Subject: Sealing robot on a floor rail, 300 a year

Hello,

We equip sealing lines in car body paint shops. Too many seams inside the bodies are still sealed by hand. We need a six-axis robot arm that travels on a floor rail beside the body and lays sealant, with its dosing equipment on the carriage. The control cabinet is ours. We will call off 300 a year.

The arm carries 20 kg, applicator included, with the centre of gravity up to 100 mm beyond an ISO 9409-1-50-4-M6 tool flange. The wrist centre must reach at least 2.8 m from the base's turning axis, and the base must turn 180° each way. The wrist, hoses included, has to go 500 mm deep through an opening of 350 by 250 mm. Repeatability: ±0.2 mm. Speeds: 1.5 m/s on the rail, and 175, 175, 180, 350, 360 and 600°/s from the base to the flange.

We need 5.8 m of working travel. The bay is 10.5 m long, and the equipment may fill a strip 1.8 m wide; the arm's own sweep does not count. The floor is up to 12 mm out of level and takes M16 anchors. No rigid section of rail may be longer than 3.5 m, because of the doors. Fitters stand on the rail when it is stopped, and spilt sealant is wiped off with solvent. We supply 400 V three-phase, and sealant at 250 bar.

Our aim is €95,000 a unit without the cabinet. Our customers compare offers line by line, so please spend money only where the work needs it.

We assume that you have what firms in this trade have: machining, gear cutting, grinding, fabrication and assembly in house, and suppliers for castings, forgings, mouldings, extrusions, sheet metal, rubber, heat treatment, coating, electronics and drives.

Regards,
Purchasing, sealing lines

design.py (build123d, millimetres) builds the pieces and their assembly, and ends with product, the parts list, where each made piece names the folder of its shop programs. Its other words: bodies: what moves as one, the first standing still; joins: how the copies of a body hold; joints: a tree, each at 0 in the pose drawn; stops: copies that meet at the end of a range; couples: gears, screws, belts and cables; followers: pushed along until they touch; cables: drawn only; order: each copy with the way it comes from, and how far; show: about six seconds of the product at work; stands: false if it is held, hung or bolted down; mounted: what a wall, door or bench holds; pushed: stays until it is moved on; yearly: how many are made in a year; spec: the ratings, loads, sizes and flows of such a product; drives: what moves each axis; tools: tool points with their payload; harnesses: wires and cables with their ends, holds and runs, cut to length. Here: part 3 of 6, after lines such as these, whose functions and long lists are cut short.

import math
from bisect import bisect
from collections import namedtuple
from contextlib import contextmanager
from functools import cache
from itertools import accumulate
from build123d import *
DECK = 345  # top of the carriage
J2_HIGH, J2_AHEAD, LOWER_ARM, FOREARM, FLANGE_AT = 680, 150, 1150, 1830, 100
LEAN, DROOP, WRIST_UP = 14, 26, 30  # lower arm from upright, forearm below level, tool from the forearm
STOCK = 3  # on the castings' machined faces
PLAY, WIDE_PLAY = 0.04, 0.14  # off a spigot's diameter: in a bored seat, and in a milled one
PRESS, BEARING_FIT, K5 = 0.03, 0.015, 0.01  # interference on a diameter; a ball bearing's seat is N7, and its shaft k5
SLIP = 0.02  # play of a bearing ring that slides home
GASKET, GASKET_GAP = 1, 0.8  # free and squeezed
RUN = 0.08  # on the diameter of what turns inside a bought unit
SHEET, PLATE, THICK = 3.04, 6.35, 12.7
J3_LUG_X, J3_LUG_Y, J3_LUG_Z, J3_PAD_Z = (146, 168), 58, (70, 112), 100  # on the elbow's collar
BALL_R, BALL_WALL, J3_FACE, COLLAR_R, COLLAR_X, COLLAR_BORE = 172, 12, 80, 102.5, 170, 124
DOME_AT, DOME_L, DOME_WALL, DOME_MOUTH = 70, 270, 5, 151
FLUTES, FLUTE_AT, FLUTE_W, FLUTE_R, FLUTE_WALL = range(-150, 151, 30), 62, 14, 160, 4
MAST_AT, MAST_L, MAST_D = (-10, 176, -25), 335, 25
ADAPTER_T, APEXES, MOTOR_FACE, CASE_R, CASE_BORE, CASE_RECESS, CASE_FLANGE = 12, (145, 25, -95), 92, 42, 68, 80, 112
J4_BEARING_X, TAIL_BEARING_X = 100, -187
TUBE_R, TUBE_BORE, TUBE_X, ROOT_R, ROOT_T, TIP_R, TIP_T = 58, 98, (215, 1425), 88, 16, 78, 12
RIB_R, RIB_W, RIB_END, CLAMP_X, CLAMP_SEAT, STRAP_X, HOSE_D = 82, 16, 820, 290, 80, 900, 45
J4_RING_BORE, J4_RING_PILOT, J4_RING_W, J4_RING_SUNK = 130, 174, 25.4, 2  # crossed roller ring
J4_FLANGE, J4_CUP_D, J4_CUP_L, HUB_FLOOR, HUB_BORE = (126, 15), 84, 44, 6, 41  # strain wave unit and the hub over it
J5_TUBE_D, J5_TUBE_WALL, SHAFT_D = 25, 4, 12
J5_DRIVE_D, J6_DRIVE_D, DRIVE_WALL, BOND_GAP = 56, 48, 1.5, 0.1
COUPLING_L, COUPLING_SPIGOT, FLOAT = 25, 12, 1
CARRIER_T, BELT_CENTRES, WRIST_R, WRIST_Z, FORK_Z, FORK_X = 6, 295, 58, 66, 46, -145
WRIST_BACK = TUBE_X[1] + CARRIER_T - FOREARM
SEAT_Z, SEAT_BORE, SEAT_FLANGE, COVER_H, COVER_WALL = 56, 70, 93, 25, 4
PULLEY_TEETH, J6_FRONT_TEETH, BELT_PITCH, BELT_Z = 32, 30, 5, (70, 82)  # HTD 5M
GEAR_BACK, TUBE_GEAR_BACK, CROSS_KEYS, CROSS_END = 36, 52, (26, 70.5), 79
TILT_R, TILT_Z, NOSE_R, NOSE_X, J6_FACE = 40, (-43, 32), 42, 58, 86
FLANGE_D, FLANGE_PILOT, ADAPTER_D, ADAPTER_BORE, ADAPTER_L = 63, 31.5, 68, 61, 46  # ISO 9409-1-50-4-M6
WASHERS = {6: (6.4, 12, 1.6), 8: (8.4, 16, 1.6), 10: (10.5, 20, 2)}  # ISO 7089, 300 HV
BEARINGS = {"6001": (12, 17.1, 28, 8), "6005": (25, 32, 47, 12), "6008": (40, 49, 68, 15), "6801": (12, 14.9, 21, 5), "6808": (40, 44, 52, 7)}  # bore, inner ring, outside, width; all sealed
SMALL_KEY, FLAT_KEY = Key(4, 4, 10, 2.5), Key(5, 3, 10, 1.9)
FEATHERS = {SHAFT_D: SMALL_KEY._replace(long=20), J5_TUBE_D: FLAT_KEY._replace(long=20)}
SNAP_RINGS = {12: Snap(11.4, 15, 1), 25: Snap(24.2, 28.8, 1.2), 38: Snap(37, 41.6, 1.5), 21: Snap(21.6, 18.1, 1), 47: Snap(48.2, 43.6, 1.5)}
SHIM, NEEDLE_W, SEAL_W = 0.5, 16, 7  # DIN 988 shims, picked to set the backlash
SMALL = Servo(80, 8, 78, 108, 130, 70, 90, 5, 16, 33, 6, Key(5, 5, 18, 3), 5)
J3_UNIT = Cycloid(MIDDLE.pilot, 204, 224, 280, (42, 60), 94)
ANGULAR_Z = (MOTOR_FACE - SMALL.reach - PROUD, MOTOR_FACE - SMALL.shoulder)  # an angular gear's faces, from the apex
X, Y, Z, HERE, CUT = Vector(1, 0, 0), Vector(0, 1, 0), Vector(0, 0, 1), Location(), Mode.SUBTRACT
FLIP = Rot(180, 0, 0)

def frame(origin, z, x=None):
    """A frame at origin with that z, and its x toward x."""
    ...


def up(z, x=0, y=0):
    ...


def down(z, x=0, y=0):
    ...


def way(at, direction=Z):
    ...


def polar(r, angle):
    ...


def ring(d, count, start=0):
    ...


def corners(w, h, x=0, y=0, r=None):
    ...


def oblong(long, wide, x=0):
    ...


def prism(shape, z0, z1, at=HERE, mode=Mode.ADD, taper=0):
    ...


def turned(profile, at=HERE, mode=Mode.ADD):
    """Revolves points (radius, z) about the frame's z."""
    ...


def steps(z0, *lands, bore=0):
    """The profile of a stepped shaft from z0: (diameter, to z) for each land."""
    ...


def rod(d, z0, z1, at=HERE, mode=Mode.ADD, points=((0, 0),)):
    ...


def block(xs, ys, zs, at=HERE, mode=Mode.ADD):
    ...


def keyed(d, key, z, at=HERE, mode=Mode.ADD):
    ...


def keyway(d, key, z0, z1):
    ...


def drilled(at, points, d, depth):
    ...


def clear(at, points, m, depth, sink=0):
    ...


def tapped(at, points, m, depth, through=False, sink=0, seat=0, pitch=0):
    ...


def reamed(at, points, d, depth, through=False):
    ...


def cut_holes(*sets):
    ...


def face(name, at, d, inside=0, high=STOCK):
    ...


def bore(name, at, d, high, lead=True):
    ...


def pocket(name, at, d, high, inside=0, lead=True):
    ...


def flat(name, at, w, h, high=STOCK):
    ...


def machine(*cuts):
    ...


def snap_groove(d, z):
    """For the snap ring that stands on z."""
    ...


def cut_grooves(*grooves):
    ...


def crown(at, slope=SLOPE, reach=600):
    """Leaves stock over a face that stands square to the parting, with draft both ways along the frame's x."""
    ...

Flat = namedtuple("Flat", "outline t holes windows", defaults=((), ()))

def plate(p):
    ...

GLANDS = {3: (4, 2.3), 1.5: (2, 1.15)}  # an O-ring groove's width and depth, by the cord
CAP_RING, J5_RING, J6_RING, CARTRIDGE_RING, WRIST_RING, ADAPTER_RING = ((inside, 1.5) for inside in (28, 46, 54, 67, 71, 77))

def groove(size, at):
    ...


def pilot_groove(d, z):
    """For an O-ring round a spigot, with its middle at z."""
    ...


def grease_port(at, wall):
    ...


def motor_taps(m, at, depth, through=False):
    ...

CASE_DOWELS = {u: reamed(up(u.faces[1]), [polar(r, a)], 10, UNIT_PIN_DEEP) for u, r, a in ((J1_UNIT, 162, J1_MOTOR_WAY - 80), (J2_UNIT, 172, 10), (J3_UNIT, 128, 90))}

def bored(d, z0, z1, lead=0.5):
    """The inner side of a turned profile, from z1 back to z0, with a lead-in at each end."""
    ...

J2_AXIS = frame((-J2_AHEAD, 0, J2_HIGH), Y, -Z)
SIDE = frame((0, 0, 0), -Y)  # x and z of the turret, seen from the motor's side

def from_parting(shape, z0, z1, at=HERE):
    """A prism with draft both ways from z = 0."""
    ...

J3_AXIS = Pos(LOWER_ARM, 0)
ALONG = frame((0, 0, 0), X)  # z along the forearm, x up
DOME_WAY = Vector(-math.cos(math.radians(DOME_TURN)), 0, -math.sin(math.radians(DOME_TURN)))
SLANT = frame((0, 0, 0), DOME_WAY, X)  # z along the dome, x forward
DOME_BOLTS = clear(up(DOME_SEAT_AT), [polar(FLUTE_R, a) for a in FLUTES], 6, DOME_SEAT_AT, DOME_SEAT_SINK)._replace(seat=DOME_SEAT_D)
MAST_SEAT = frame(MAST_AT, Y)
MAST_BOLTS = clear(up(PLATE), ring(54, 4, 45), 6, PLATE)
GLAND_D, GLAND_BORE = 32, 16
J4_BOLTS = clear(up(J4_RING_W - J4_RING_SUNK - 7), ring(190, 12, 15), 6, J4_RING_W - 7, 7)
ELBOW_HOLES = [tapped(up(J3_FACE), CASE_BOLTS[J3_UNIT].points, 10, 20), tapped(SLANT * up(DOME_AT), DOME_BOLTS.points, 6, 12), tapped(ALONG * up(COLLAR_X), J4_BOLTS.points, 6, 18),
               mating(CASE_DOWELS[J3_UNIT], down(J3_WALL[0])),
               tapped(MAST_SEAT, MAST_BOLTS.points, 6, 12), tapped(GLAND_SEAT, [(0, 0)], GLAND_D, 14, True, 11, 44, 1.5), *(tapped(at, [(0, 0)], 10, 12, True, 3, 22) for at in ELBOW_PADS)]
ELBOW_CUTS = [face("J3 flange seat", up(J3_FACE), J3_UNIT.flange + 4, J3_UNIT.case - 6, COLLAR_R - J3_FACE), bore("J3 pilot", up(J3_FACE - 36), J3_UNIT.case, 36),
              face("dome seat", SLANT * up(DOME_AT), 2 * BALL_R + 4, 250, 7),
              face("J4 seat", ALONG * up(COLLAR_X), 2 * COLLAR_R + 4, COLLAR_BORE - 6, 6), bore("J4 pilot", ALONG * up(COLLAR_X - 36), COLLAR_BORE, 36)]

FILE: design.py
@cache
def elbow_blank():
    with BuildPart() as collar:
        rod(2 * COLLAR_R, 100, COLLAR_X, ALONG)
        crown(frame((J3_UNIT.flange / 2 - 3, 0, 0), -X, Y))
        rod(2 * COLLAR_R, COLLAR_X, COLLAR_X + 10, ALONG)
    with BuildPart() as part:
        Sphere(BALL_R, rotation=(0, 0, -90))
        rod(2 * COLLAR_R, 100, COLLAR_X + 10, ALONG)
        turned([(0, 20), (BALL_R - 4, 20), (BALL_R, 44), (BALL_R, DOME_AT + 10), (0, DOME_AT + 10)], SLANT)
        turned([(0, -30), (41, -30), (38, 0), (0, 0)], MAST_SEAT)
        for normal, reach in ((Z, J3_FACE + 7), (DOME_WAY, DOME_AT + 7)):
            crown(frame(normal * reach, normal, Y))
        add(collar.part)
        from_parting([(J3_LUG_X[i], J3_LUG_Z[k]) for i, k in ((0, 0), (1, 0), (1, 1), (0, 1))], -J3_LUG_Y, J3_LUG_Y, SIDE)
        crown(frame((COLLAR_X + 6, 0, 0), X, Y))
    return part.part


@cache
def elbow_room():
    with BuildPart() as part:
        Sphere(BALL_R - BALL_WALL, rotation=(0, 0, -90))
        rod(2 * DOME_MOUTH, 30, DOME_AT + 40, SLANT)
        rod(310, J3_FACE - 28, 2 * BALL_R, mode=CUT)
        rod(72, -22, 0, MAST_SEAT, CUT)
        rod(J3_UNIT.case - 2 * STOCK, 40, J3_FACE + 40)
        rod(COLLAR_BORE - 2 * STOCK, 90, COLLAR_X + 45, ALONG)
    return part.part


@cache
def make_elbow_housing():
    with BuildPart() as part:
        add(elbow_blank())
        add(elbow_room(), mode=CUT)
        machine(*ELBOW_CUTS)
        cut_holes(*ELBOW_HOLES)
    return part.part


def dome_profile(inset, start):
    return [(0, start), (BALL_R - inset, start), (BALL_R - 5 - inset, 178 - inset / 4, 120 - inset), (122 - inset * 0.6, DOME_L - inset, 45 - inset), (0, DOME_L - inset)]


DOME_CUTS = [face("rim", FLIP, 2 * BALL_R + 4, 290)]


@cache
def dome_blank():
    with BuildPart() as flute:
        prism(oblong(46, FLUTE_W + 6.5, FLUTE_R + 13), DOME_L - 20, FLUTE_AT, taper=1.1)
    with BuildPart() as part:
        turned(dome_profile(0, -STOCK))
        add([Rot(0, 0, a) * flute.part for a in FLUTES], mode=CUT)
    return part.part


@cache
def dome_room():
    with BuildPart() as rib:
        prism(oblong(46 + 2 * FLUTE_WALL, FLUTE_W + 6.5 + 2 * FLUTE_WALL, FLUTE_R + 13), DOME_L - 20, -STOCK, taper=1.1)
    with BuildPart() as part:
        turned(dome_profile(DOME_WALL, -STOCK))
        add([Rot(0, 0, a) * rib.part for a in FLUTES], mode=CUT)
        turned([(0, -STOCK), (BALL_R - DOME_WALL, -STOCK), (BALL_R - DOME_WALL - 3, -40), (0, -40)])
    return part.part


@cache
def make_dome():
    with BuildPart() as part:
        add(dome_blank())
        add(dome_room(), mode=CUT)
        machine(*DOME_CUTS)
        cut_holes(DOME_BOLTS)
    return part.part


DOME_GASKET = Flat(2 * BALL_R - 1, GASKET, [clear(up(GASKET), DOME_BOLTS.points, 6, GASKET), drilled(up(GASKET), [(0, 0)], 2 * DOME_MOUTH, GASKET)])


@cache
def make_dome_gasket():
    with BuildPart() as part:
        plate(DOME_GASKET)
    return part.part


@cache
def make_gland():
    """Split, so that it closes on the harness's sleeve once the plugs have passed its hole."""
    with BuildPart() as part:
        turned(steps(-10, (GLAND_D, 0), (36, 22)))
        prism(ring(41.6, 6), 0, 8)
        rod(GLAND_BORE, -10, 22, mode=CUT)
    return part.part


MAST_FOOT = Flat(72, PLATE, [MAST_BOLTS])
MAST_TAP = tapped(up(MAST_L), [(0, 0)], 10, 14)


@cache
def make_mast_foot():
    with BuildPart() as part:
        plate(MAST_FOOT)
    return part.part


@cache
def make_hose_mast():
    with BuildPart() as part:
        rod(MAST_D, 0, MAST_L)
        cut_holes(MAST_TAP)
    return part.part


MOTOR_AXES = [Pos(x, 0) * frame((0, 0, 0), DOME_WAY, -X) for x in APEXES]  # at each apex, x toward the mesh
WRIST_MOTORS = [Pos(x, 0) * frame(DOME_WAY * MOTOR_FACE, -DOME_WAY, Y) for x in APEXES]
CASE_TAIL = TAIL_BEARING_X - 12
CAP_D, CAP_T = 50, 5
CAP_BOLTS = clear(up(CAP_T), ring(41, 4, 45), 4, CAP_T)
GEAR_CASE_PORTS = [grease_port(frame((x, CASE_R, 0), Y), 8.5) for x in (-120, 0)]
CASE_FACE = COLLAR_X - 4
GEAR_CASE_BOLTS = clear(up(5), ring(98, 6), 6, 9, ADAPTER_T - 5)
GEAR_CASE_HOLES = [tapped(ALONG * up(CASE_FACE), GEAR_CASE_BOLTS.points, 6, 13), *(motor_taps(SMALL, at, 11) for at in WRIST_MOTORS),
                   tapped(ALONG * down(CASE_TAIL), CAP_BOLTS.points, 4, 8), *GEAR_CASE_PORTS]
GEAR_CASE_CUTS = [face("front face", ALONG * up(CASE_FACE), CASE_FLANGE + 4, CASE_BORE - 8, 5), bore("gear passage", ALONG * up(J4_BEARING_X - 9), CASE_BORE - 2, CASE_FACE - J4_BEARING_X + 9, False),
                  bore("adapter recess", ALONG * up(CASE_FACE - 6), CASE_RECESS, 6), bore("lead bore", ALONG * up(J4_BEARING_X + 16), CASE_BORE + 0.5, CASE_FACE - J4_BEARING_X - 22, False),
                  bore("J4 bearing seat", ALONG * up(J4_BEARING_X), CASE_BORE + SLIP, 16, False), face("tail face", ALONG * down(CASE_TAIL), 60, 22, 4),
                  pocket("O-ring seat", ALONG * down(CASE_TAIL + GLANDS[1.5][1]), CAP_RING[0] + 2 * GLANDS[1.5][0], GLANDS[1.5][1], 22, False),
                  bore("tail bearing seat", ALONG * down(TAIL_BEARING_X), BEARINGS["6001"][2] + SLIP, TAIL_BEARING_X - CASE_TAIL, False),
                  *(c for at in MOTOR_AXES for c in (flat("motor seat", at * up(MOTOR_FACE), 85, 104, 12), bore("motor pilot", at * up(MOTOR_FACE - 5), SMALL.pilot, 5, False)))]


@cache
def gear_case_blank():
    with BuildPart() as part:
        turned([(0, CASE_TAIL - 4), (CAP_D / 2 - 2, CASE_TAIL - 2), (CASE_R, TAIL_BEARING_X), (CASE_R, CASE_FACE - 20, 3), (CASE_FLANGE / 2, CASE_FACE - 16), (CASE_FLANGE / 2, CASE_FACE + 6), (0, CASE_FACE + 6)], ALONG)
        crown(frame((CASE_FACE + 4, 0, 0), X, Y))
        for at in MOTOR_AXES:
            from_parting(corners(SMALL.frame + 3, 50, 0, MOTOR_FACE + STOCK - 25), -SMALL.frame / 2 - 1, SMALL.frame / 2 + 1, at * Rot(90, 0, 0))
            rod(SMALL.frame - 2, 5, 60, at)
    return part.part


@cache
def gear_case_room():
    with BuildPart() as part:
        turned([(0, CASE_TAIL - 35), (11, CASE_TAIL - 35), (11, TAIL_BEARING_X + 3), (26, TAIL_BEARING_X + 3), (35, TAIL_BEARING_X + 9), (35, J4_BEARING_X - 8), (31, J4_BEARING_X - 8),
                (31, CASE_FACE + 45), (0, CASE_FACE + 45)], ALONG)
        for at in MOTOR_AXES:
            turned(steps(12, (SMALL.pilot - 1, MOTOR_FACE - 4), (SMALL.pilot - 5, MOTOR_FACE + 35)), at)
    return part.part


@cache
def make_gear_case():
    """Carries the three wrist motors, each at 45 degrees to its shaft."""
    with BuildPart() as part:
        add(gear_case_blank())
        add(gear_case_room(), mode=CUT)
        machine(*GEAR_CASE_CUTS)
        cut_holes(*GEAR_CASE_HOLES)
    return part.part


CAP_SPIGOT = TAIL_BEARING_X - BEARINGS["6001"][3] - CASE_TAIL
TAIL_CAP = [(0, 1), (12, 1), (12, -CAP_SPIGOT), (13.6, -CAP_SPIGOT), (14 - PLAY, 0.4 - CAP_SPIGOT), (14 - PLAY, 0), (CAP_D / 2, 0), (CAP_D / 2, CAP_T), (0, CAP_T)]


@cache
def make_tail_cap():
    """Shuts the gear case, and takes the J6 shaft's thrust from its bearing."""
    with BuildPart() as part:
        turned(TAIL_CAP)
        cut_holes(CAP_BOLTS)
    return part.part


J4_SPIGOT, ADAPTER_RIM = 70, ADAPTER_T - J4_RING_SUNK
J4_ADAPTER = [(CASE_RECESS / 2 - 0.5, -9), ((CASE_RECESS - PLAY) / 2, -8.5), ((CASE_RECESS - PLAY) / 2, -4), (COLLAR_BORE / 2 - 0.5, -4), ((COLLAR_BORE - WIDE_PLAY) / 2, -3.5),
              ((COLLAR_BORE - WIDE_PLAY) / 2, 0), (COLLAR_R, 0), (COLLAR_R, ADAPTER_RIM - 1), (COLLAR_R - 1, ADAPTER_RIM), ((J4_RING_PILOT - PLAY) / 2, ADAPTER_RIM),
              ((J4_RING_PILOT - PLAY) / 2, ADAPTER_T - 0.4), (J4_RING_PILOT / 2 - 0.4, ADAPTER_T), *bored(J4_SPIGOT, -9, ADAPTER_T)]
ADAPTER_GROOVE = pilot_groove(CASE_RECESS, -6.4)
J4_UNIT_BOLTS = clear(up(J4_FLANGE[1]), ring(115, 12, 15), 5, J4_FLANGE[1])
J4_ADAPTER_HOLES = [GEAR_CASE_BOLTS, tapped(up(ADAPTER_T), J4_UNIT_BOLTS.points, 5, 11), clear(up(ADAPTER_RIM), J4_BOLTS.points, 6, ADAPTER_RIM)]


@cache
def make_j4_adapter():
    with BuildPart() as part:
        turned(J4_ADAPTER)
        cut_grooves(ADAPTER_GROOVE)
        cut_holes(*J4_ADAPTER_HOLES)
    return part.part


J4_AT = COLLAR_X + ADAPTER_T

J4_OUT = TUBE_X[0] - J4_AT
FLANGE_WAYS = [90 * k + a for k in range(4) for a in (30, 60)]
ROOT_POINTS, ROOT_DOWELS = [polar(72.5, a) for a in FLANGE_WAYS], ring(145, 2)
HUB_FLANGE = (160, 7)
J4_RING_TOP = J4_OUT - HUB_FLANGE[1]
J4_RING_TAPS = tapped(up(J4_RING_TOP), ring(145, 12), 8, J4_RING_W, True)
HUB_BOLTS = clear(up(J4_CUP_L + HUB_FLOOR), ring(68, 12), 6, HUB_FLOOR)
J4_OUTPUT_TAPS = tapped(up(J4_CUP_L), HUB_BOLTS.points, 6, 12)
J4_STUB = 38
GEAR_XS = [tuple(x - z for z in ANGULAR_Z[::-1]) for x in APEXES]  # the driven angular gears' back and front faces
J4_STUB_X, J4_SNAP_X = GEAR_XS[0][0] - 4, GEAR_XS[0][0] - SNAP_RINGS[J4_STUB].t


@cache
def make_j4_outer_ring():
    with BuildPart() as part:
        rod(2 * COLLAR_R, -J4_RING_SUNK, J4_RING_W - J4_RING_SUNK)
        turned(steps(-J4_RING_SUNK, (J4_RING_PILOT, 1), (165 + RUN, 8 - RUN), (173, 16 + RUN), (165 + RUN, J4_RING_W)), mode=CUT)
        cut_holes(J4_BOLTS)
    return part.part


@cache
def make_j4_inner_ring():
    with BuildPart() as part:
        turned(steps(J4_RING_TOP - J4_RING_W, (165, 8), (172, 16), (165, 22), (HUB_FLANGE[0], J4_RING_TOP), bore=J4_RING_BORE))
        cut_holes(J4_RING_TAPS)
    return part.part


@cache
def make_j4_reducer_case():
    with BuildPart() as part:
        turned(steps(-5, (J4_SPIGOT - PLAY, 0), J4_FLANGE, (104, 21)))
        turned(steps(-5, (46 + RUN, 6), (J4_CUP_D + RUN, 21)), mode=CUT)
        groove(WRIST_RING, FLIP)
        cut_holes(J4_UNIT_BOLTS)
    return part.part


@cache
def make_j4_reducer_output():
    with BuildPart() as part:
        turned(steps(7, (J4_CUP_D, J4_CUP_L), (HUB_BORE - PLAY, J4_CUP_L + 3)))
        turned(steps(7, (76 + RUN, 24 + RUN), (34, J4_CUP_L + 3)), mode=CUT)
        cut_holes(J4_OUTPUT_TAPS)
    return part.part


@cache
def make_j4_reducer_input():
    """Wave generator on a hollow shaft."""
    back, front = J4_STUB_X - J4_AT, GEAR_XS[0][1] - J4_AT
    with BuildPart() as part:
        turned(steps(back, (J4_STUB + K5, front), (40 + K5, J4_BEARING_X + 15 - J4_AT), (46, 6 + RUN), (76, 24), bore=J5_TUBE_D + 3))
        rod(32, back, back + NEEDLE_W, mode=CUT)
        keyed(J4_STUB, FLAT_KEY, front - 8)
        cut_grooves(snap_groove(J4_STUB, J4_SNAP_X - J4_AT))
    return part.part


TUBE_SEAT, TUBE_BEARING_W = BEARINGS["6005"][2:]
HUB_SEAT, HUB_TOP = J4_CUP_L + HUB_FLOOR, J4_CUP_L + HUB_FLOOR + TUBE_BEARING_W + 4
HUB_CUP, HUB_SPIGOT = (J4_CUP_D / 2 + 1, TUBE_BORE / 2 - 2), J4_RING_TOP - 3
J4_HUB = [(HUB_CUP[0], HUB_SPIGOT), (J4_RING_BORE / 2 - 0.5, HUB_SPIGOT), ((J4_RING_BORE - PLAY) / 2, HUB_SPIGOT + 0.5), ((J4_RING_BORE - PLAY) / 2, J4_RING_TOP),
          (HUB_FLANGE[0] / 2, J4_RING_TOP), (HUB_FLANGE[0] / 2, J4_OUT), (HUB_CUP[1], J4_OUT), (HUB_CUP[1], HUB_SEAT - 1), (HUB_CUP[1] - 1, HUB_SEAT), (27.5, HUB_SEAT), (27.5, HUB_TOP),
          *bored(TUBE_SEAT + SLIP, HUB_SEAT, HUB_TOP)[:2], ((TUBE_SEAT + SLIP) / 2, HUB_SEAT), (HUB_BORE / 2, HUB_SEAT), *bored(HUB_BORE, J4_CUP_L, HUB_SEAT)[2:], (HUB_CUP[0], J4_CUP_L)]
HUB_GROOVE = snap_groove(TUBE_SEAT, HUB_SEAT + TUBE_BEARING_W)
HUB_DOWELS = reamed(up(J4_OUT), ROOT_DOWELS, 8, HUB_FLANGE[1], True)
J4_HUB_HOLES = [HUB_BOLTS, HUB_DOWELS, clear(up(J4_OUT), ROOT_POINTS, 8, HUB_FLANGE[1]), drilled(up(J4_OUT), J4_UNIT_BOLTS.points, 10, J4_OUT - HUB_SPIGOT)]  # the reducer's screws pass the last


@cache
def make_j4_hub():
    """Brings the J4 reducer's torque to the forearm, and holds the J5 tube's fixed bearing."""
    with BuildPart() as part:
        turned(J4_HUB)
        cut_grooves(HUB_GROOVE)
        cut_holes(*J4_HUB_HOLES)
    return part.part


# ================================================================ forearm
ROOT_BOLTS = clear(ALONG * up(TUBE_X[0] + ROOT_T), ROOT_POINTS, 8, ROOT_T)
TIP_POINTS, TIP_DOWELS = [polar(69, a) for a in FLANGE_WAYS], ring(138, 2)
TIP_BOLTS = clear(ALONG * down(TUBE_X[1] - TIP_T), TIP_POINTS, 8, TIP_T)
TIP_DOWEL_HOLES = reamed(ALONG * up(TUBE_X[1]), TIP_DOWELS, 8, TIP_T + 2, True)
HOSE_SEAT = frame((CLAMP_X, CLAMP_SEAT, 0), Y)
FOREARM_HOLES = [ROOT_BOLTS, TIP_BOLTS, reamed(ALONG * down(TUBE_X[0]), ROOT_DOWELS, 8, 11), TIP_DOWEL_HOLES, tapped(HOSE_SEAT, [(0, 0)], 10, 14, sink=6, seat=32)]
FOREARM_CUTS = [face("root face", ALONG * down(TUBE_X[0]), 2 * ROOT_R + 2, TUBE_BORE, 5), face("tip face", ALONG * up(TUBE_X[1]), 2 * TIP_R + 2, TUBE_BORE, 5)]
QUARTERS = [Rot(90 * k, 0, 0) for k in range(4)]
HEAD_SEAT_W, HEAD_SEAT_Y, HEAD_SEAT_Z = 9.525, (27, 76), 53  # flats behind the flanges for the screw heads
HEAD_SEAT_XS = (TUBE_X[0] + ROOT_T + HEAD_SEAT_W / 2, TUBE_X[1] - TIP_T - HEAD_SEAT_W / 2)


@cache
def forearm_blank():
    root, tip = TUBE_X
    with BuildPart() as part:
        turned([(0, root - 6), (ROOT_R, root - 2), (ROOT_R, root + ROOT_T + 1, 2), (TUBE_R, root + ROOT_T + 3, 4), (TUBE_R, tip - TIP_T - 2.5, 4), (TIP_R, tip - TIP_T - 1, 2),
                (TIP_R, tip + 2), (0, tip + 6)], ALONG)
        for turn in (0, 90):
            for x, high, wide in ((root + 8, RIB_R, RIB_W + 8), (RIB_END, TUBE_R - 2, RIB_W)):
                with BuildSketch(Plane(ALONG * up(x))):
                    Ellipse(high, wide, rotation=turn)
            loft()
        turned([(0, -28), (17, -28), (14, STOCK), (0, STOCK + 1)], HOSE_SEAT)
    return part.part


@cache
def forearm_room():
    with BuildPart() as part:
        rod(TUBE_BORE, TUBE_X[0] - 90, TUBE_X[1] + 90, ALONG)
    return part.part


@cache
def make_forearm():
    with BuildPart() as part:
        add(forearm_blank())
        add(forearm_room(), mode=CUT)
        machine(*FOREARM_CUTS)
        seat = oblong(HEAD_SEAT_Y[1] - HEAD_SEAT_Y[0] + HEAD_SEAT_W, HEAD_SEAT_W, sum(HEAD_SEAT_Y) / 2).face()
        for turn in QUARTERS:
            extrude([turn * up(HEAD_SEAT_Z, x) * Rot(0, 0, a) * seat for x in HEAD_SEAT_XS for a in (90, 270)], ROOT_R, dir=way(turn), mode=CUT)
        cut_holes(*FOREARM_HOLES)
    return part.part


STRAP_HOSE = polar(TUBE_R + HOSE_D / 2 + 4, 25)


@cache
def make_hose_strap():
    with BuildPart() as part:
        rod(2 * TUBE_R + 6, -12, 12)
        rod(HOSE_D + 10, -12, 12, Pos(*STRAP_HOSE))
        block((-16, 16), (-TUBE_R - 9, -TUBE_R), (-14, 14))  # buckle
        rod(2 * TUBE_R - 0.6, -14, 14, mode=CUT)  # stretched onto the tube
        rod(HOSE_D, -12, 12, Pos(*STRAP_HOSE), CUT)
    return part.part


CROSS_X = FOREARM - BELT_CENTRES
FRONT_BEARING_X = CROSS_X - TUBE_GEAR_BACK - SHIM - SNAP_RINGS[J5_TUBE_D].t  # its front face
NOSE_END, WRIST_PILOT, CARRIER_SEAL = FRONT_BEARING_X - TUBE_X[1], 74, (28, 40)
FRONT_CARRIER = [(TIP_R, 0), (TIP_R, CARRIER_T), ((WRIST_PILOT - PLAY) / 2, CARRIER_T), ((WRIST_PILOT - PLAY) / 2, CARRIER_T + 7), (29, CARRIER_T + 11), (29, NOSE_END - 1), (28, NOSE_END),
                 *bored(TUBE_SEAT + SLIP, 0, NOSE_END)[:2], ((TUBE_SEAT + SLIP) / 2, NOSE_END - TUBE_BEARING_W), (CARRIER_SEAL[1] / 2, NOSE_END - TUBE_BEARING_W),
                 *bored(CARRIER_SEAL[1], TUBE_BEARING_W, NOSE_END)[2:], ((TUBE_SEAT - BEARING_FIT) / 2, TUBE_BEARING_W), *bored(TUBE_SEAT - BEARING_FIT, 0, NOSE_END)[2:]]
CARRIER_GROOVE = pilot_groove(WRIST_PILOT, CARRIER_T + 4)
FRONT_CARRIER_HOLES = [clear(FLIP, TIP_POINTS, 8, CARRIER_T), reamed(FLIP, TIP_DOWELS, 8, CARRIER_T, True)]


@cache
def make_bearing_carrier():
    """Holds both of the wrist's pinions, at their distance from the wrist's own flange."""
    with BuildPart() as part:
        turned(FRONT_CARRIER)
        cut_grooves(CARRIER_GROOVE)
        cut_holes(*FRONT_CARRIER_HOLES)
    return part.part


# J5 and J6 each have a short shaft in the elbow, a drive tube along the forearm, and a short pinion shaft in the bearing carrier.
# A short shaft: diameter, ends, where its snap rings stand, its gear's key, and the mouth of its coupling with the way that this points.
Stub = namedtuple("Stub", "d ends snaps key key_x mouth out")
HUB_BEARING_X, PINION_BEARING_X = J4_AT + HUB_SEAT, 1383


def either_side(d, x0, x1):
    return [x0 - SNAP_RINGS[d].t, x1]


J5_MOUTHS = (HUB_BEARING_X + TUBE_BEARING_W + SNAP_RINGS[J5_TUBE_D].t + FLOAT, TUBE_X[1] - SNAP_RINGS[J5_TUBE_D].t - FLOAT)
J6_MOUTHS = (295, 1375)
J6_STOPS = either_side(SHAFT_D, J6_MOUTHS[0] - FLOAT, J6_MOUTHS[1] + FLOAT)
J5_TUBE = Stub(J5_TUBE_D, (GEAR_XS[1][0] - 5, 290), [*either_side(J5_TUBE_D, *GEAR_XS[1]), *either_side(J5_TUBE_D, HUB_BEARING_X, HUB_BEARING_X + TUBE_BEARING_W)],
               FLAT_KEY, GEAR_XS[1][1] - 8, J5_MOUTHS[0], 1)
J6_SHAFT = Stub(SHAFT_D, (CASE_TAIL, J6_MOUTHS[0] + COUPLING_L), [*either_side(SHAFT_D, *GEAR_XS[2]), *either_side(SHAFT_D, CASE_TAIL + CAP_SPIGOT, TAIL_BEARING_X), J6_STOPS[0]],
                SMALL_KEY, APEXES[2] - 72, J6_MOUTHS[0], 1)
J5_PINION = Stub(J5_TUBE_D, (PINION_BEARING_X - 3, CROSS_X - GEAR_BACK - 2.5), either_side(J5_TUBE_D, TUBE_X[1], FRONT_BEARING_X), FLAT_KEY, CROSS_X - TUBE_GEAR_BACK + 6.5, J5_MOUTHS[1], -1)
J6_PINION = Stub(SHAFT_D, (J6_MOUTHS[1] - COUPLING_L, CROSS_X - 14),
                 [J6_STOPS[1], *either_side(SHAFT_D, PINION_BEARING_X, PINION_BEARING_X + BEARINGS["6801"][3]), CROSS_X - GEAR_BACK - SHIM - SNAP_RINGS[SHAFT_D].t],
                 SMALL_KEY, CROSS_X - CROSS_KEYS[0], J6_MOUTHS[1], -1)
NEEDLE_D, STUB_LEAD = 18, (0.4, 1.5)
J5_TUBE_HOLES = [reamed(at, [(0, 0)], NEEDLE_D, NEEDLE_W + 2) for at in (down(J5_TUBE.ends[0]), up(J5_TUBE.ends[1]))]


def stub_keys(s):
    return [(s.key, s.key_x), (FEATHERS[s.d], s.mouth + s.out * COUPLING_L / 2)]


def stub_outside(s, fit=K5):
    """From the gear's end to the coupling's, where it is eased to a sliding fit."""
    (start, end), step, (drop, lead) = s.ends[::s.out], s.mouth - s.out * (FLOAT + 0.5), STUB_LEAD
    seat, slide = (s.d + fit) / 2, (s.d - PLAY) / 2
    return [(s.d / 2 - drop, start), (seat, start + s.out * lead), (seat, step - s.out * 0.4), (slide, step), (slide, end - s.out * lead), (s.d / 2 - drop, end)]


def stub_grooves(s):
    return [snap_groove(s.d, x) for x in s.snaps]


def stub_shaft(s, profile):
    turned(profile)
    cut_grooves(*stub_grooves(s))
    for key, x in stub_keys(s):
        keyed(s.d, key, x, mode=CUT)


def shafting(s, bore=0, *holes):
    """Cut from hardened and ground shafting, h6."""
    with BuildPart() as part:
        stub_shaft(s, [*stub_outside(s, 0), *((bore / 2, x) for x in s.ends[::-s.out])])
        if holes:
            cut_holes(*holes)
    return part.part


@cache
def make_j5_tube():
    return shafting(J5_TUBE, J5_TUBE_D - 2 * J5_TUBE_WALL, *J5_TUBE_HOLES)


@cache
def make_j6_shaft():
    return shafting(J6_SHAFT)


@cache
def make_j6_pinion_shaft():
    return shafting(J6_PINION)


PINION_SEAT, PINION_NEEDLE_X = BEARINGS["6801"][2], J5_PINION.ends[1] - NEEDLE_W - 0.5
PINION_SNAP_X = PINION_BEARING_X - SNAP_RINGS[PINION_SEAT].t
PINION_COLLAR = steps(TUBE_X[1] + TUBE_BEARING_W, (CARRIER_SEAL[0], FRONT_BEARING_X - TUBE_BEARING_W), bore=J5_TUBE_D + K5)
PINION_BORES = steps(J5_PINION.ends[0], (PINION_SEAT + SLIP, J6_PINION.snaps[2]), (J5_TUBE_D - 2 * J5_TUBE_WALL, PINION_NEEDLE_X), (NEEDLE_D, J5_PINION.ends[1]))[2:-2]
PINION_SLEEVE = [*stub_outside(J5_PINION)[:2], *PINION_COLLAR[::-1], *stub_outside(J5_PINION)[2:],
                 *bored(PINION_SEAT + SLIP, *J5_PINION.ends, 0.3)[:1:-1], *PINION_BORES, *bored(NEEDLE_D, *J5_PINION.ends, 0.3)[1::-1]]


@cache
def make_j5_pinion_sleeve():
    with BuildPart() as part:
        stub_shaft(J5_PINION, PINION_SLEEVE)
        cut_grooves(snap_groove(PINION_SEAT, PINION_SNAP_X))
    return part.part


def coupling(d, tube):
    spigot, root = tube / 2 - DRIVE_WALL - BOND_GAP, COUPLING_L - COUPLING_SPIGOT
    return [(d / 2 + 5, 0), (d / 2 + 5, root - 3), (tube / 2, root - 3), (tube / 2, root), (spigot, root), (spigot, COUPLING_L - 1), (spigot - 0.5, COUPLING_L), *bored(d, 0, COUPLING_L)]


def coupling_hub(d, tube):
    """Bonded into a drive tube's end; it slides on a greased feather key."""
    with BuildPart() as part:
        turned(coupling(d, tube))
        keyway(d, FEATHERS[d], 0, COUPLING_L)
    return part.part


@cache
def make_j5_coupling():
    return coupling_hub(J5_TUBE_D, J5_DRIVE_D)


@cache
def make_j6_coupling():
    return coupling_hub(SHAFT_D, J6_DRIVE_D)


def tube_ends(mouths):
    return [x + side * (COUPLING_L - COUPLING_SPIGOT) for x, side in zip(mouths, (1, -1))]


def drive_tube(d, mouths):
    start, end = tube_ends(mouths)
    with BuildPart() as part:
        turned(steps(start, (d, end), bore=d - 2 * DRIVE_WALL))
    return part.part


@cache
def make_j5_drive_tube():
    return drive_tube(J5_DRIVE_D, J5_MOUTHS)


@cache
def make_j6_drive_tube():
    return drive_tube(J6_DRIVE_D, J6_MOUTHS)


# ================================================================ wrist
SEATS = [frame((x, 0, 0), Z * side, -X) for side in (1, -1) for x in (-BELT_CENTRES, 0)]  # J5 rear, J5 front, J6 rear, J6 front
SEAT_BOLTS = clear(up(SEAT_Z + 6), ring(82, 6, 30), 5, 6)
COVER_POINTS = [(end * x, side * y) for end in (-1, 1) for side in (-1, 1) for x, y in (*((BELT_CENTRES * k / 10, 51) for k in (1, 3, 5)), (BELT_CENTRES / 2 + 44, 25.5))]
COVER_BOLTS = clear(up(COVER_H - 8), COVER_POINTS, 4, COVER_H - 8, 8)
COVER_SEATS = [frame((-BELT_CENTRES / 2, 0, side * WRIST_Z), Z * side, X * -side) for side in (1, -1)]
COVER_PORT, COVER_BOSS = up(COVER_H, 90, 13), 8
COVER_HOLES = [COVER_BOLTS, tapped(COVER_PORT, [(0, 0)], 10, COVER_BOSS, True)]
BELT_T, IDLER_D, IDLER_TRAVEL, SLIDE_W, SLIDE_L, SLIDE_SUNK = 1.7, 40, 14, 78, 34, 3
IDLER_Y, SLIDE_Y, SLIDE_XS = -19.5, -17, (-30, 30)  # as set for a belt of nominal length; the middle of its travel; its screws
WRIST_PORTS = [grease_port(frame((x, -WRIST_R - 1.5, 0), -Y), 15) for x in (-250, -180)]
HOSE_PLATE_SEAT = frame((-222, WRIST_R - 1, 0), Y)
HOSE_PLATE_T = 4.76
HOSE_PLATE_BOLTS = clear(up(HOSE_PLATE_T), [(-66, -25), (-66, 25)], 6, HOSE_PLATE_T)
WRIST_HOLES = [tapped(ALONG * down(WRIST_BACK), TIP_POINTS, 8, TIP_T + 4, True), *(tapped(at * up(SEAT_Z), SEAT_BOLTS.points, 5, SEAT_Z - FORK_Z + 2, k % 2) for k, at in enumerate(SEATS)),
               *(h for at in COVER_SEATS for h in (tapped(at, COVER_POINTS, 4, 10), tapped(at * up(-SLIDE_SUNK), [(x, SLIDE_Y) for x in SLIDE_XS], 6, 11))),
               tapped(HOSE_PLATE_SEAT, HOSE_PLATE_BOLTS.points, 6, 12), *WRIST_PORTS]
WRIST_CUTS = [*(flat("cover seat", at, BELT_CENTRES + 2 * WRIST_R + 4, 2 * WRIST_R + 4) for at in COVER_SEATS),
              *(flat("tensioner's guide", at * up(-SLIDE_SUNK, 0, SLIDE_Y), SLIDE_W + 0.6, SLIDE_L + IDLER_TRAVEL + 1, SLIDE_SUNK) for at in COVER_SEATS),
              *(c for at in SEATS for c in (face("flange seat", at * up(SEAT_Z), SEAT_FLANGE + 1, SEAT_BORE - 8, WRIST_Z - SEAT_Z), bore("pilot", at * up(-1), SEAT_BORE, SEAT_Z + 1))),
              face("rear face", ALONG * down(WRIST_BACK), 2 * TIP_R + 4, WRIST_PILOT - 8, 5), bore("rear pilot", ALONG * down(WRIST_BACK + 12), WRIST_PILOT, 12),
              flat("hose plate seat", HOSE_PLATE_SEAT, 190, 2 * WRIST_Z + 30)]


@cache
def wrist_blank():
    with BuildPart() as part:
        from_parting(oblong(BELT_CENTRES + 2 * WRIST_R + 3, 2 * WRIST_R + 3, -BELT_CENTRES / 2), -WRIST_Z - STOCK, WRIST_Z + STOCK)
        turned([(0, WRIST_BACK - 6), (TIP_R, WRIST_BACK - 2), (TIP_R, WRIST_BACK + TIP_T, 1), (WRIST_R - 3, WRIST_BACK + TIP_T + 2, 5), (WRIST_R - 3, -BELT_CENTRES), (0, -BELT_CENTRES)], ALONG)
    return part.part


@cache
def wrist_room():
    with BuildPart() as part:
        from_parting(corners(240, 190, FORK_X + 118, 0, 12), -FORK_Z, FORK_Z)
        for at in SEATS:
            turned([(0, 0), (SEAT_BORE / 2 - 1, 0), (SEAT_BORE / 2 - 4, WRIST_Z + 30), (0, WRIST_Z + 30)], at)
        rod(WRIST_PILOT - 8, WRIST_BACK - 45, -BELT_CENTRES - 5, ALONG)
        prism(corners(116, 90, FORK_X - 72, 0, 14), -36, 36)
    return part.part


@cache
def make_wrist_body():
    with BuildPart() as part:
        add(wrist_blank())
        add(wrist_room(), mode=CUT)
        machine(*WRIST_CUTS)
        cut_holes(*WRIST_HOLES)
    return part.part


COVER_CUTS = [flat("rim", FLIP, BELT_CENTRES + 2 * WRIST_R + 4, 2 * WRIST_R + 4)]


@cache
def wrist_cover_blank():
    with BuildPart() as part:
        prism(oblong(BELT_CENTRES + 2 * WRIST_R, 2 * WRIST_R), -STOCK, COVER_H, taper=3)
        fillet(part.edges().group_by(Axis.Z)[-1], 7)
    return part.part


@cache
def wrist_cover_room():
    with BuildPart() as part:
        for z in (COVER_H - COVER_WALL, -20):
            prism(oblong(BELT_CENTRES + SEAT_FLANGE + 1, SEAT_FLANGE + 1), -STOCK, z, taper=3)
        fillet(part.edges().group_by(Axis.Z)[-1], 3)
        turned([(0, -COVER_BOSS), (9.5, -COVER_BOSS), (10.5, -COVER_WALL, 2.5), (15, -COVER_WALL), (15, 0), (0, 0)], COVER_PORT, CUT)
    return part.part


@cache
def make_wrist_cover():
    with BuildPart() as part:
        add(wrist_cover_blank())
        add(wrist_cover_room(), mode=CUT)
        machine(*COVER_CUTS)
        cut_holes(*COVER_HOLES)
    return part.part


COVER_GASKET = Flat(corners(BELT_CENTRES + 2 * WRIST_R - 1, 2 * WRIST_R - 1, r=WRIST_R - 1), GASKET, [clear(up(GASKET), COVER_POINTS, 4, GASKET)],
                    [corners(BELT_CENTRES + SEAT_FLANGE, SEAT_FLANGE, r=(SEAT_FLANGE - 1) / 2)])


@cache
def make_cover_gasket():
    with BuildPart() as part:
        plate(COVER_GASKET)
    return part.part


HOSE_PLATE = Flat([(-88, 58, 4), (-88, -58, 4), (88, -58, 4), (88, -34), (60, -34), (60, 34), (88, 34), (88, 58, 4)], HOSE_PLATE_T, [HOSE_PLATE_BOLTS], [corners(88, 76, -6, 0, 4)])


@cache
def make_hose_plate():
    with BuildPart() as part:
        plate(HOSE_PLATE)
    return part.part


CROSS_BEARINGS, CROSS_SEAT_R = (GEAR_BACK, SEAT_Z - 2), (BEARINGS["6001"][2] - BEARING_FIT) / 2
CARTRIDGE = [(19.5, GEAR_BACK), (20 - SLIP / 2, GEAR_BACK + 0.5), (20 - SLIP / 2, -TILT_Z[0]), (21.5, -TILT_Z[0]), (21.5, FORK_Z + 1), (SEAT_BORE / 2 - 0.5, FORK_Z + 1), ((SEAT_BORE - PLAY) / 2, FORK_Z + 1.5),
             ((SEAT_BORE - PLAY) / 2, SEAT_Z), (SEAT_FLANGE / 2, SEAT_Z), (SEAT_FLANGE / 2, SEAT_Z + 6), (14.5, SEAT_Z + 6), (CROSS_SEAT_R, SEAT_Z + 5.5), (CROSS_SEAT_R, CROSS_BEARINGS[1]), (12, CROSS_BEARINGS[1]),
             (12, GEAR_BACK + 8), (CROSS_SEAT_R, GEAR_BACK + 8), (CROSS_SEAT_R, GEAR_BACK + 0.5), (14.5, GEAR_BACK)]
CARTRIDGE_GROOVE, CROSS_SEAL = pilot_groove(SEAT_BORE, SEAT_Z - 4), (16, 24)


@cache
def make_bearing_cartridge():
    """Carries a cross shaft; on the J5 axis its nose is also the tilt housing's trunnion."""
    with BuildPart() as part:
        turned(CARTRIDGE)
        cut_grooves(CARTRIDGE_GROOVE)
        cut_holes(SEAT_BOLTS)
    return part.part


CROSS_SHAFT = [(0, 12), (8, 12), (8, 14), ((SHAFT_D + K5) / 2, 14), ((SHAFT_D + K5) / 2, CROSS_END - 1), (SHAFT_D / 2 - 0.5, CROSS_END - 0.5), (0, CROSS_END - 0.5)]
CROSS_TAP = tapped(up(CROSS_END - 0.5), [(0, 0)], 4, 10)


@cache
def make_cross_shaft():
    with BuildPart() as part:
        turned(CROSS_SHAFT)
        for z in CROSS_KEYS:
            keyed(SHAFT_D, SMALL_KEY, z, mode=CUT)
        cut_holes(CROSS_TAP)
    return part.part


SPACER = steps(GEAR_BACK + 8, (CROSS_SEAL[0], CROSS_BEARINGS[1]), bore=SHAFT_D + 0.2)


@cache
def make_bearing_spacer():
    with BuildPart() as part:
        turned(SPACER)
    return part.part


def pulley_r(teeth):
    """The radius of the belt's inner side."""
    return teeth * BELT_PITCH / math.pi / 2 - 0.57


@cache
def make_pulley(teeth):
    low, high, d = BELT_Z[0] - 0.5, BELT_Z[1] + 0.5, 2 * pulley_r(teeth)
    with BuildPart() as part:
        turned(steps(SEAT_Z + 6, (17, SEAT_Z + 7), (26, low - 1), (d + 3, low), (d, high), (d + 3, high + 1), bore=SHAFT_D))
        rod(3.1, low, high, mode=CUT, points=ring(d - 1.2, teeth))
        rod(20, CROSS_END, high + 1, mode=CUT)
        keyway(SHAFT_D, SMALL_KEY, SEAT_Z, high)
    return part.part


def belt_side(out, teeth):
    """The loop round both pulleys and over the idler, so far out from the belt's inner side; teeth: on the pulley toward +x."""
    half, idler, ends = BELT_CENTRES / 2, IDLER_D / 2 + BELT_T - out, []
    left, right = (pulley_r(n) + out for n in (PULLEY_TEETH, teeth))
    top = math.degrees(math.acos((left - right) / BELT_CENTRES))
    for side, r in ((-1, left), (1, right)):
        leaves = math.degrees(math.atan2(-IDLER_Y, half) - math.acos(-(r + idler) / math.hypot(half, IDLER_Y)))
        (a, b), (x, y), (u, v) = polar(r, top), polar(r, leaves), polar(idler, leaves)
        ends.append(((side * half + a, b), (side * (half + r), 0), (side * (half + x), y), (-side * u, IDLER_Y - v)))
    with BuildSketch() as sketch:
        with BuildLine():
            Line(ends[0][0], ends[1][0])
            ThreePointArc(ends[0][3], (0, IDLER_Y + idler), ends[1][3])
            for high, far, low, rest in ends:
                ThreePointArc(high, far, low)
                Line(low, rest)
        make_face()
    return sketch.sketch


@cache
def make_belt(teeth):
    with BuildPart() as part:
        for out, mode in ((BELT_T, Mode.ADD), (0, CUT)):
            prism(belt_side(out, teeth), BELT_Z[0] - WRIST_Z, BELT_Z[1] - WRIST_Z, mode=mode)
    return part.part


SLIDE_BOLTS = clear(up(PLATE), [(x, SLIDE_Y - IDLER_Y) for x in SLIDE_XS], 6, PLATE)
SLIDE = Flat(corners(SLIDE_W, SLIDE_L, r=10), PLATE, [tapped(up(PLATE), [(0, 0)], 6, PLATE, True)], [corners(6.6, IDLER_TRAVEL + 6.6, x, 0, 3) for x in SLIDE_XS])


@cache
def make_tensioner_slide():
    """Each belt is 5 longer than the way round its pulleys; the slide's travel takes up 3.5 to 8.8 on both."""
    with BuildPart() as part:
        plate(SLIDE)
    return part.part


@cache
def make_tension_roller():
    with BuildPart() as part:
        turned(steps(-6, (6, 0), (11, 0.5), (IDLER_D, 13)))
        prism(ring(4.6, 6), 10, 13, mode=CUT)
    return part.part


TILT_BOLTS = clear(down(TILT_Z[1] - 7), ring(36, 6, 30), 5, 7)
J5_OUTPUT_TAPS = tapped(down(TILT_Z[1]), TILT_BOLTS.points, 5, 10.5)
J5_SPIGOT, J5_DOWELS = 22, reamed(down(TILT_Z[1]), [(18, 0)], 5, 6)


@cache
def make_j5_reducer_case():
    with BuildPart() as part:
        turned(steps(TILT_Z[1] + 3, (SEAT_BORE - PLAY, SEAT_Z), (SEAT_FLANGE, SEAT_Z + 6)))
        turned(steps(TILT_Z[1], (56 + RUN, 40 - RUN), (63, 45 + RUN), (56 + RUN, SEAT_Z), (17 + RUN, SEAT_Z + 5), (19, SEAT_Z + 6)), mode=CUT)
        cut_holes(SEAT_BOLTS)
    return part.part


@cache
def make_j5_reducer_output():
    with BuildPart() as part:
        turned(steps(TILT_Z[1] - 4, (J5_SPIGOT - PLAY, TILT_Z[1]), (56, 40), (62, 45), (56, SEAT_Z - 1)))
        rod(48 + RUN, 48 - RUN, SEAT_Z, mode=CUT)
        groove(J5_RING, J5_OUTPUT_TAPS.at)
        cut_holes(J5_OUTPUT_TAPS, J5_DOWELS)
    return part.part


@cache
def make_j5_reducer_input():
    with BuildPart() as part:
        turned(steps(48, (48, SEAT_Z - RUN), (17, SEAT_Z + 6), (SHAFT_D, CROSS_END - 0.5)))
        keyed(SHAFT_D, SMALL_KEY, CROSS_KEYS[1])
        cut_holes(CROSS_TAP)
    return part.part


J6_BOLTS = clear(up(NOSE_X + 10), ring(75, 8, 22.5), 4, 10, 5)
J6_SPIGOT = 50
FLANGE_BOLTS = clear(up(J6_FACE + 5), ring(22, 8), 4, 5)
J6_OUTPUT_TAPS = tapped(up(J6_FACE), FLANGE_BOLTS.points, 4, 8.5)
FLANGE_SPIGOT = 12
STRUT_SEAT = frame((NOSE_X - 6, -NOSE_R, 0), -Y)
TILT_PORTS = [grease_port(frame((-TILT_R, 0, z), -X), 17) for z in (-22, 8)]
J5_PIN_HOLE = reamed(up(TILT_Z[1]), J5_DOWELS.points, 5, TILT_BOLTS.depth, True)
TILT_HOLES = [TILT_BOLTS, tapped(ALONG * up(NOSE_X), J6_BOLTS.points, 4, 8), tapped(STRUT_SEAT, [(0, 0)], 5, 9), J5_PIN_HOLE, *TILT_PORTS]
TILT_CUTS = [face("bearing side", down(TILT_Z[0]), 2 * TILT_R + 4, 40), bore("gear room", down(TILT_Z[1] - 11), 48, TILT_Z[1] - 11 - TILT_Z[0], False), face("screw seat", TILT_BOLTS.at, 47, 0, 4),
             bore("bearing seat", down(-GEAR_BACK), BEARINGS["6808"][2] - BEARING_FIT, 7), face("reducer side", up(TILT_Z[1]), 2 * TILT_R + 2, 0, 6), face("reducer pilot", up(TILT_Z[1] - 8), J5_SPIGOT, 0, 8),
             face("nose", ALONG * up(NOSE_X), 2 * NOSE_R + 4, 42, 4), bore("nose pilot", ALONG * up(NOSE_X - 10), J6_SPIGOT, 10)]


@cache
def tilt_blank():
    with BuildPart() as part:
        rod(2 * TILT_R, TILT_Z[0] - 5, TILT_Z[1] + 5)
        crown(frame((0, 0, TILT_Z[0] - STOCK), -Z, Y))
        crown(frame((0, 0, TILT_Z[1] + STOCK), Z, Y))
        turned([(0, 0), (30, 0), (30, NOSE_X - 24), (NOSE_R, NOSE_X - 12), (NOSE_R, NOSE_X + 5), (0, NOSE_X + 5)], ALONG)
        crown(frame((NOSE_X + STOCK, 0, 0), X, Y))
    return part.part


@cache
def tilt_room():
    with BuildPart() as part:
        rod(42, TILT_Z[0] - 35, TILT_Z[1] - 10)
        rod(44, 8, NOSE_X + 35, ALONG)
    return part.part


@cache
def make_tilt_housing():
    with BuildPart() as part:
        add(tilt_blank())
        add(tilt_room(), mode=CUT)
        machine(*TILT_CUTS)
        cut_holes(*TILT_HOLES)
    return part.part


@cache
def make_j6_reducer_case():
    with BuildPart() as part:
        turned(steps(NOSE_X - 8, (J6_SPIGOT - PLAY, NOSE_X), (2 * NOSE_R, NOSE_X + 15), (66, J6_FACE - 3)))
        turned(steps(NOSE_X - 8, (17 + RUN, 61), (56 + RUN, 74 - RUN), (61, 79 + RUN), (56 + RUN, J6_FACE)), mode=CUT)
        groove(J6_RING, down(NOSE_X))
        cut_holes(J6_BOLTS)
    return part.part


@cache
def make_j6_reducer_output():
    with BuildPart() as part:
        turned(steps(62, (56, 74), (60, 79), (56, J6_FACE), (FLANGE_SPIGOT - PLAY, J6_FACE + 4)))
        rod(42 + RUN, 62, 71 + RUN, mode=CUT)
        cut_holes(J6_OUTPUT_TAPS)
    return part.part


@cache
def make_j6_reducer_input():
    with BuildPart() as part:
        turned(steps(14, (SHAFT_D + K5, GEAR_BACK), (17, 61 + RUN), (42, 71)))
        keyed(SHAFT_D, SMALL_KEY, CROSS_KEYS[0])
    return part.part


TOOL_POINTS, TOOL_DOWEL = ring(50, 4, 45), [(25, 0)]  # ISO 9409-1-50-4-M6
TOOL_FLANGE = [(FLANGE_D / 2, J6_FACE), (FLANGE_D / 2, FLANGE_AT - 0.5), (FLANGE_D / 2 - 0.5, FLANGE_AT), (FLANGE_PILOT / 2 + 0.5, FLANGE_AT), (FLANGE_PILOT / 2, FLANGE_AT - 0.5),
               (FLANGE_PILOT / 2, J6_FACE + 5), (FLANGE_SPIGOT / 2, J6_FACE + 5), (FLANGE_SPIGOT / 2, J6_FACE)]
TOOL_PIN_HOLE = reamed(up(FLANGE_AT), TOOL_DOWEL, 6, 7)
TOOL_FLANGE_HOLES = [FLANGE_BOLTS, tapped(up(FLANGE_AT), TOOL_POINTS, 6, FLANGE_AT - J6_FACE, True), TOOL_PIN_HOLE]


@cache
def make_tool_flange():
    with BuildPart() as part:
        turned(TOOL_FLANGE)
        cut_holes(*TOOL_FLANGE_HOLES)
    return part.part


# ================================================================ applicator, from the flange's face
ADAPTER_FLOOR = 8
TOOL_BOLTS = clear(up(ADAPTER_FLOOR), TOOL_POINTS, 6, ADAPTER_FLOOR)
GUN_SEATS = [Rot(0, 0, a) * frame((ADAPTER_BORE / 2, 0, ADAPTER_L - 10), X) for a in range(0, 360, 90)]
GUN_BOLTS = [clear(at * up((ADAPTER_D - ADAPTER_BORE) / 2), [(0, 0)], 5, 5) for at in GUN_SEATS]
TOOL_ADAPTER = [(10, -4), (FLANGE_PILOT / 2 - 0.5, -4), ((FLANGE_PILOT - PLAY) / 2, -3.5), ((FLANGE_PILOT - PLAY) / 2, 0), (ADAPTER_D / 2, 0), (ADAPTER_D / 2, ADAPTER_L),
                (ADAPTER_BORE / 2 + 0.5, ADAPTER_L), (ADAPTER_BORE / 2, ADAPTER_L - 0.5), (ADAPTER_BORE / 2, ADAPTER_FLOOR), (10, ADAPTER_FLOOR)]
TOOL_ADAPTER_HOLES = [clear(FLIP, TOOL_POINTS, 6, ADAPTER_FLOOR), reamed(FLIP, TOOL_DOWEL, 6, ADAPTER_FLOOR, True), *GUN_BOLTS]
GUN_TAPS = [tapped(at, [(0, 0)], 5, 10) for at in GUN_SEATS]
SWIVEL_Z, LANCE_Z, TOOL_TIP = (56, 128), (232, 385), 585
SWIVEL_SEAT = frame((-NOSE_R, 0, SWIVEL_Z[0] + 10), -X, Z)
SWIVEL_TAPS = tapped(SWIVEL_SEAT, [(0, 0), (40, 0)], 5, 9)
SEALANT_PORT = frame((0, NOSE_R + 14, SWIVEL_Z[1] - 20), Y)
AIR_PORTS = [frame((0, NOSE_R + 14, SWIVEL_Z[0] + z), Y) for z in (8, 20, 32)]  # one for each needle, on a ring channel of its own


@cache
def make_tool_adapter():
    with BuildPart() as part:
        turned(TOOL_ADAPTER)
        cut_holes(*TOOL_ADAPTER_HOLES)
    return part.part


@cache
def make_applicator():
    """Swivel core, valve body, lance and three-nozzle head."""
    with BuildPart() as part:
        turned(steps(ADAPTER_L - 20, (ADAPTER_BORE - PLAY, ADAPTER_L), (76, SWIVEL_Z[0] - RUN), (60, SWIVEL_Z[1] + RUN), (86, 138), (82, 152), (86, 158), (78, LANCE_Z[0] - 10),
                     (70, LANCE_Z[0]), (62, TOOL_TIP - 70), (36, TOOL_TIP - 22), (10, TOOL_TIP)))
        for side in (-1, 1):
            rod(8, 0, 26, frame((0, 0, TOOL_TIP - 45), (side, 0, 0.5 + side / 2), Y))
        cut_holes(*GUN_TAPS)
    return part.part


@cache
def make_applicator_swivel():
    with BuildPart() as part:
        rod(2 * NOSE_R, *SWIVEL_Z)
        rod(20, -20, 0, SEALANT_PORT)
        for port in AIR_PORTS:
            rod(9, -20, 0, port)
        rod(60 + RUN, *SWIVEL_Z, mode=CUT)
        cut_holes(SWIVEL_TAPS)
    return part.part


STRUT_REACH = FLANGE_AT + SWIVEL_Z[0] + 10 - (NOSE_X - 6)
STRUT_T = 4.76
STRUT_BOLTS = clear(up(STRUT_T), [(0, 0), *((STRUT_REACH + x, y) for x, y in SWIVEL_TAPS.points)], 5, STRUT_T)
STRUT = Flat(corners(STRUT_REACH + 58, 24, STRUT_REACH / 2 + 20, 0, 3), STRUT_T, [STRUT_BOLTS])


@cache
def make_swivel_strut():
    """Keeps the swivel's hose ring from turning with J6."""
    with BuildPart() as part:
        plate(STRUT)
    return part.part


@cache
def make_paper_wrap():
    start, neck = LANCE_Z
    with BuildPart() as part:
        turned([(31, start), (36, start), (33, start + 60), (35, neck - 25), (44, neck), (47, TOOL_TIP - 65, 60), (24, TOOL_TIP + 10, 14), (0, TOOL_TIP + 12),
                (0, TOOL_TIP + 8), (19, TOOL_TIP + 5), (31, TOOL_TIP - 30)])
    return part.part


# ================================================================ places and order of assembly
ON_DECK = up(DECK)
SHOULDER = ON_DECK * J2_AXIS
ARM = frame(SHOULDER.position, Y, Z) * Rot(0, 0, -LEAN)
ELBOW_BEND = 90 + DROOP - LEAN
ELBOW = ARM * J3_AXIS * Rot(0, 0, -ELBOW_BEND)
ROLL = ELBOW * ALONG
WRIST = ELBOW * Pos(FOREARM, 0)
TILT = WRIST * Rot(0, 0, WRIST_UP)
TWIST = TILT * ALONG
TOOL = TWIST * up(FLANGE_AT)
PLACES, BODIES, JOINS, ORDER = {}, {"rail": []}, [], [[]]

def fit(piece, on, *places):
    """Places copies of a piece on a body, and gives their names."""
    known = PLACES.setdefault(piece, [])
    names = [f"{piece}-{len(known) + k + 1}" for k in range(len(places))]
    known += places
    BODIES.setdefault(on, []).extend(names)
    return names


def put(names, side=None, travel=60, **how):
    ORDER[-1].append({"put": names, **({"from": side, "travel": travel} if side is not None else {}), **how})
    return names


def join(names, others, how):
    JOINS.extend([a, b, how] for a in names for b in others)
    return names


def screw_in(on, at, holes, long, from_side=0, washers=False):
    """Cap screws of class 12.9, set with medium thread locker."""
    seats, travel = at * holes.at, long + holes.sink + 2
    if washers:
        put(fit(f"Washer M{holes.d}", on, *(seats * Pos(*p) for p in holes.points)), way(seats), 10)
        seats *= up(WASHERS[holes.d][2])
    names = fit(f"Screw M{holes.d}x{long}", on, *(seats * Pos(*p) for p in holes.points))
    if not from_side:
        return put(names, way(seats), travel)
    for name, p in zip(names, holes.points):
        put([name], path=[way(seats) * travel, way(seats, Vector(p).normalized()) * from_side])


def dowel_in(on, at, holes, long, deep, tight_in):
    """Dowels that are pressed so deep into reamed holes."""
    seats = at * holes.at
    join(put(fit(f"Dowel {holes.d}x{long}", on, *(seats * up(-deep, *p) for p in holes.points)), way(seats), deep + 2), tight_in, "press")


def locate_by(on, at, holes, long, deep, tight_in):
    """A spigot or a round dowel sets the place; a diamond pin in the last hole, with its lands square to the line from there, sets the angle."""
    *others, (x, y) = holes.points
    if others:
        dowel_in(on, at, holes._replace(points=others), long, deep, tight_in)
    seat = at * holes.at * up(-deep, x, y) * Rot(0, 0, math.degrees(math.atan2(y, x)))
    join(put(fit(f"Diamond pin {holes.d}x{long}", on, seat), way(seat), deep + 2), tight_in, "press")


@contextmanager
def aside(name, side=None, travel=60, **how):
    """What is put inside this block is built on the bench first, and then comes in as one."""
    ORDER.append([])
    yield
    done = ORDER.pop()
    ORDER[0].append({"group": name, "steps": done})
    put(["@" + name], side, travel, **how)


def o_ring(size, on, seat):
    """In the groove under a face whose frame looks out of the metal."""
    return fit("O-ring {}x{}".format(*size), on, seat * up(-GLANDS[size[1]][1] / 2))


def pilot_ring(size, on, at, g, side):
    put(fit("O-ring {}x{}".format(*size), on, at * up(g.z + g.wide / 2)), side)


def snap_ring(d, on, at, *zs):
    put(fit(f"Snap ring {d}", on, *(at * up(z) for z in zs)), in_place="opened")


def plug_ports(on, at, ports):
    put(fit("Grease plug", on, *(at * port.at for port in ports)), way(at * ports[0].at), 12)


def bearing(number, outer, inner, at):
    return fit(f"Bearing {number} outer ring", outer, at), fit(f"Bearing {number} inner ring", inner, at)


MOTORS = {}


def motor(axis, m, on, at, turn=0):
    name = f"Motor {m.frame}"
    parts = [*fit(name + " stator", on, at), *fit(name + " rotor", axis + " rotor", at * Rot(0, 0, turn)), *fit(name + " brake", on, at), *fit(name + " encoder", on, at)]
    MOTORS[axis] = (m, at, parts)
    return parts


def reducer(axis, u, case, carrier, feed, case_at, carrier_at, input_at):
    parts = put(fit(axis + " reducer case", case, case_at) + fit(axis + " reducer carrier", carrier, carrier_at) + fit(axis + " reducer input", feed, input_at))
    locate_by(case, case_at, CASE_DOWELS[u], 24, CASE_DOWELS[u].depth, parts[:1])


def end_screw(on, seat, m, t, long):
    put(fit(f"End washer M{m}", on, seat), way(seat), 10)
    screw_in(on, seat, clear(up(t), [(0, 0)], m, t), long)
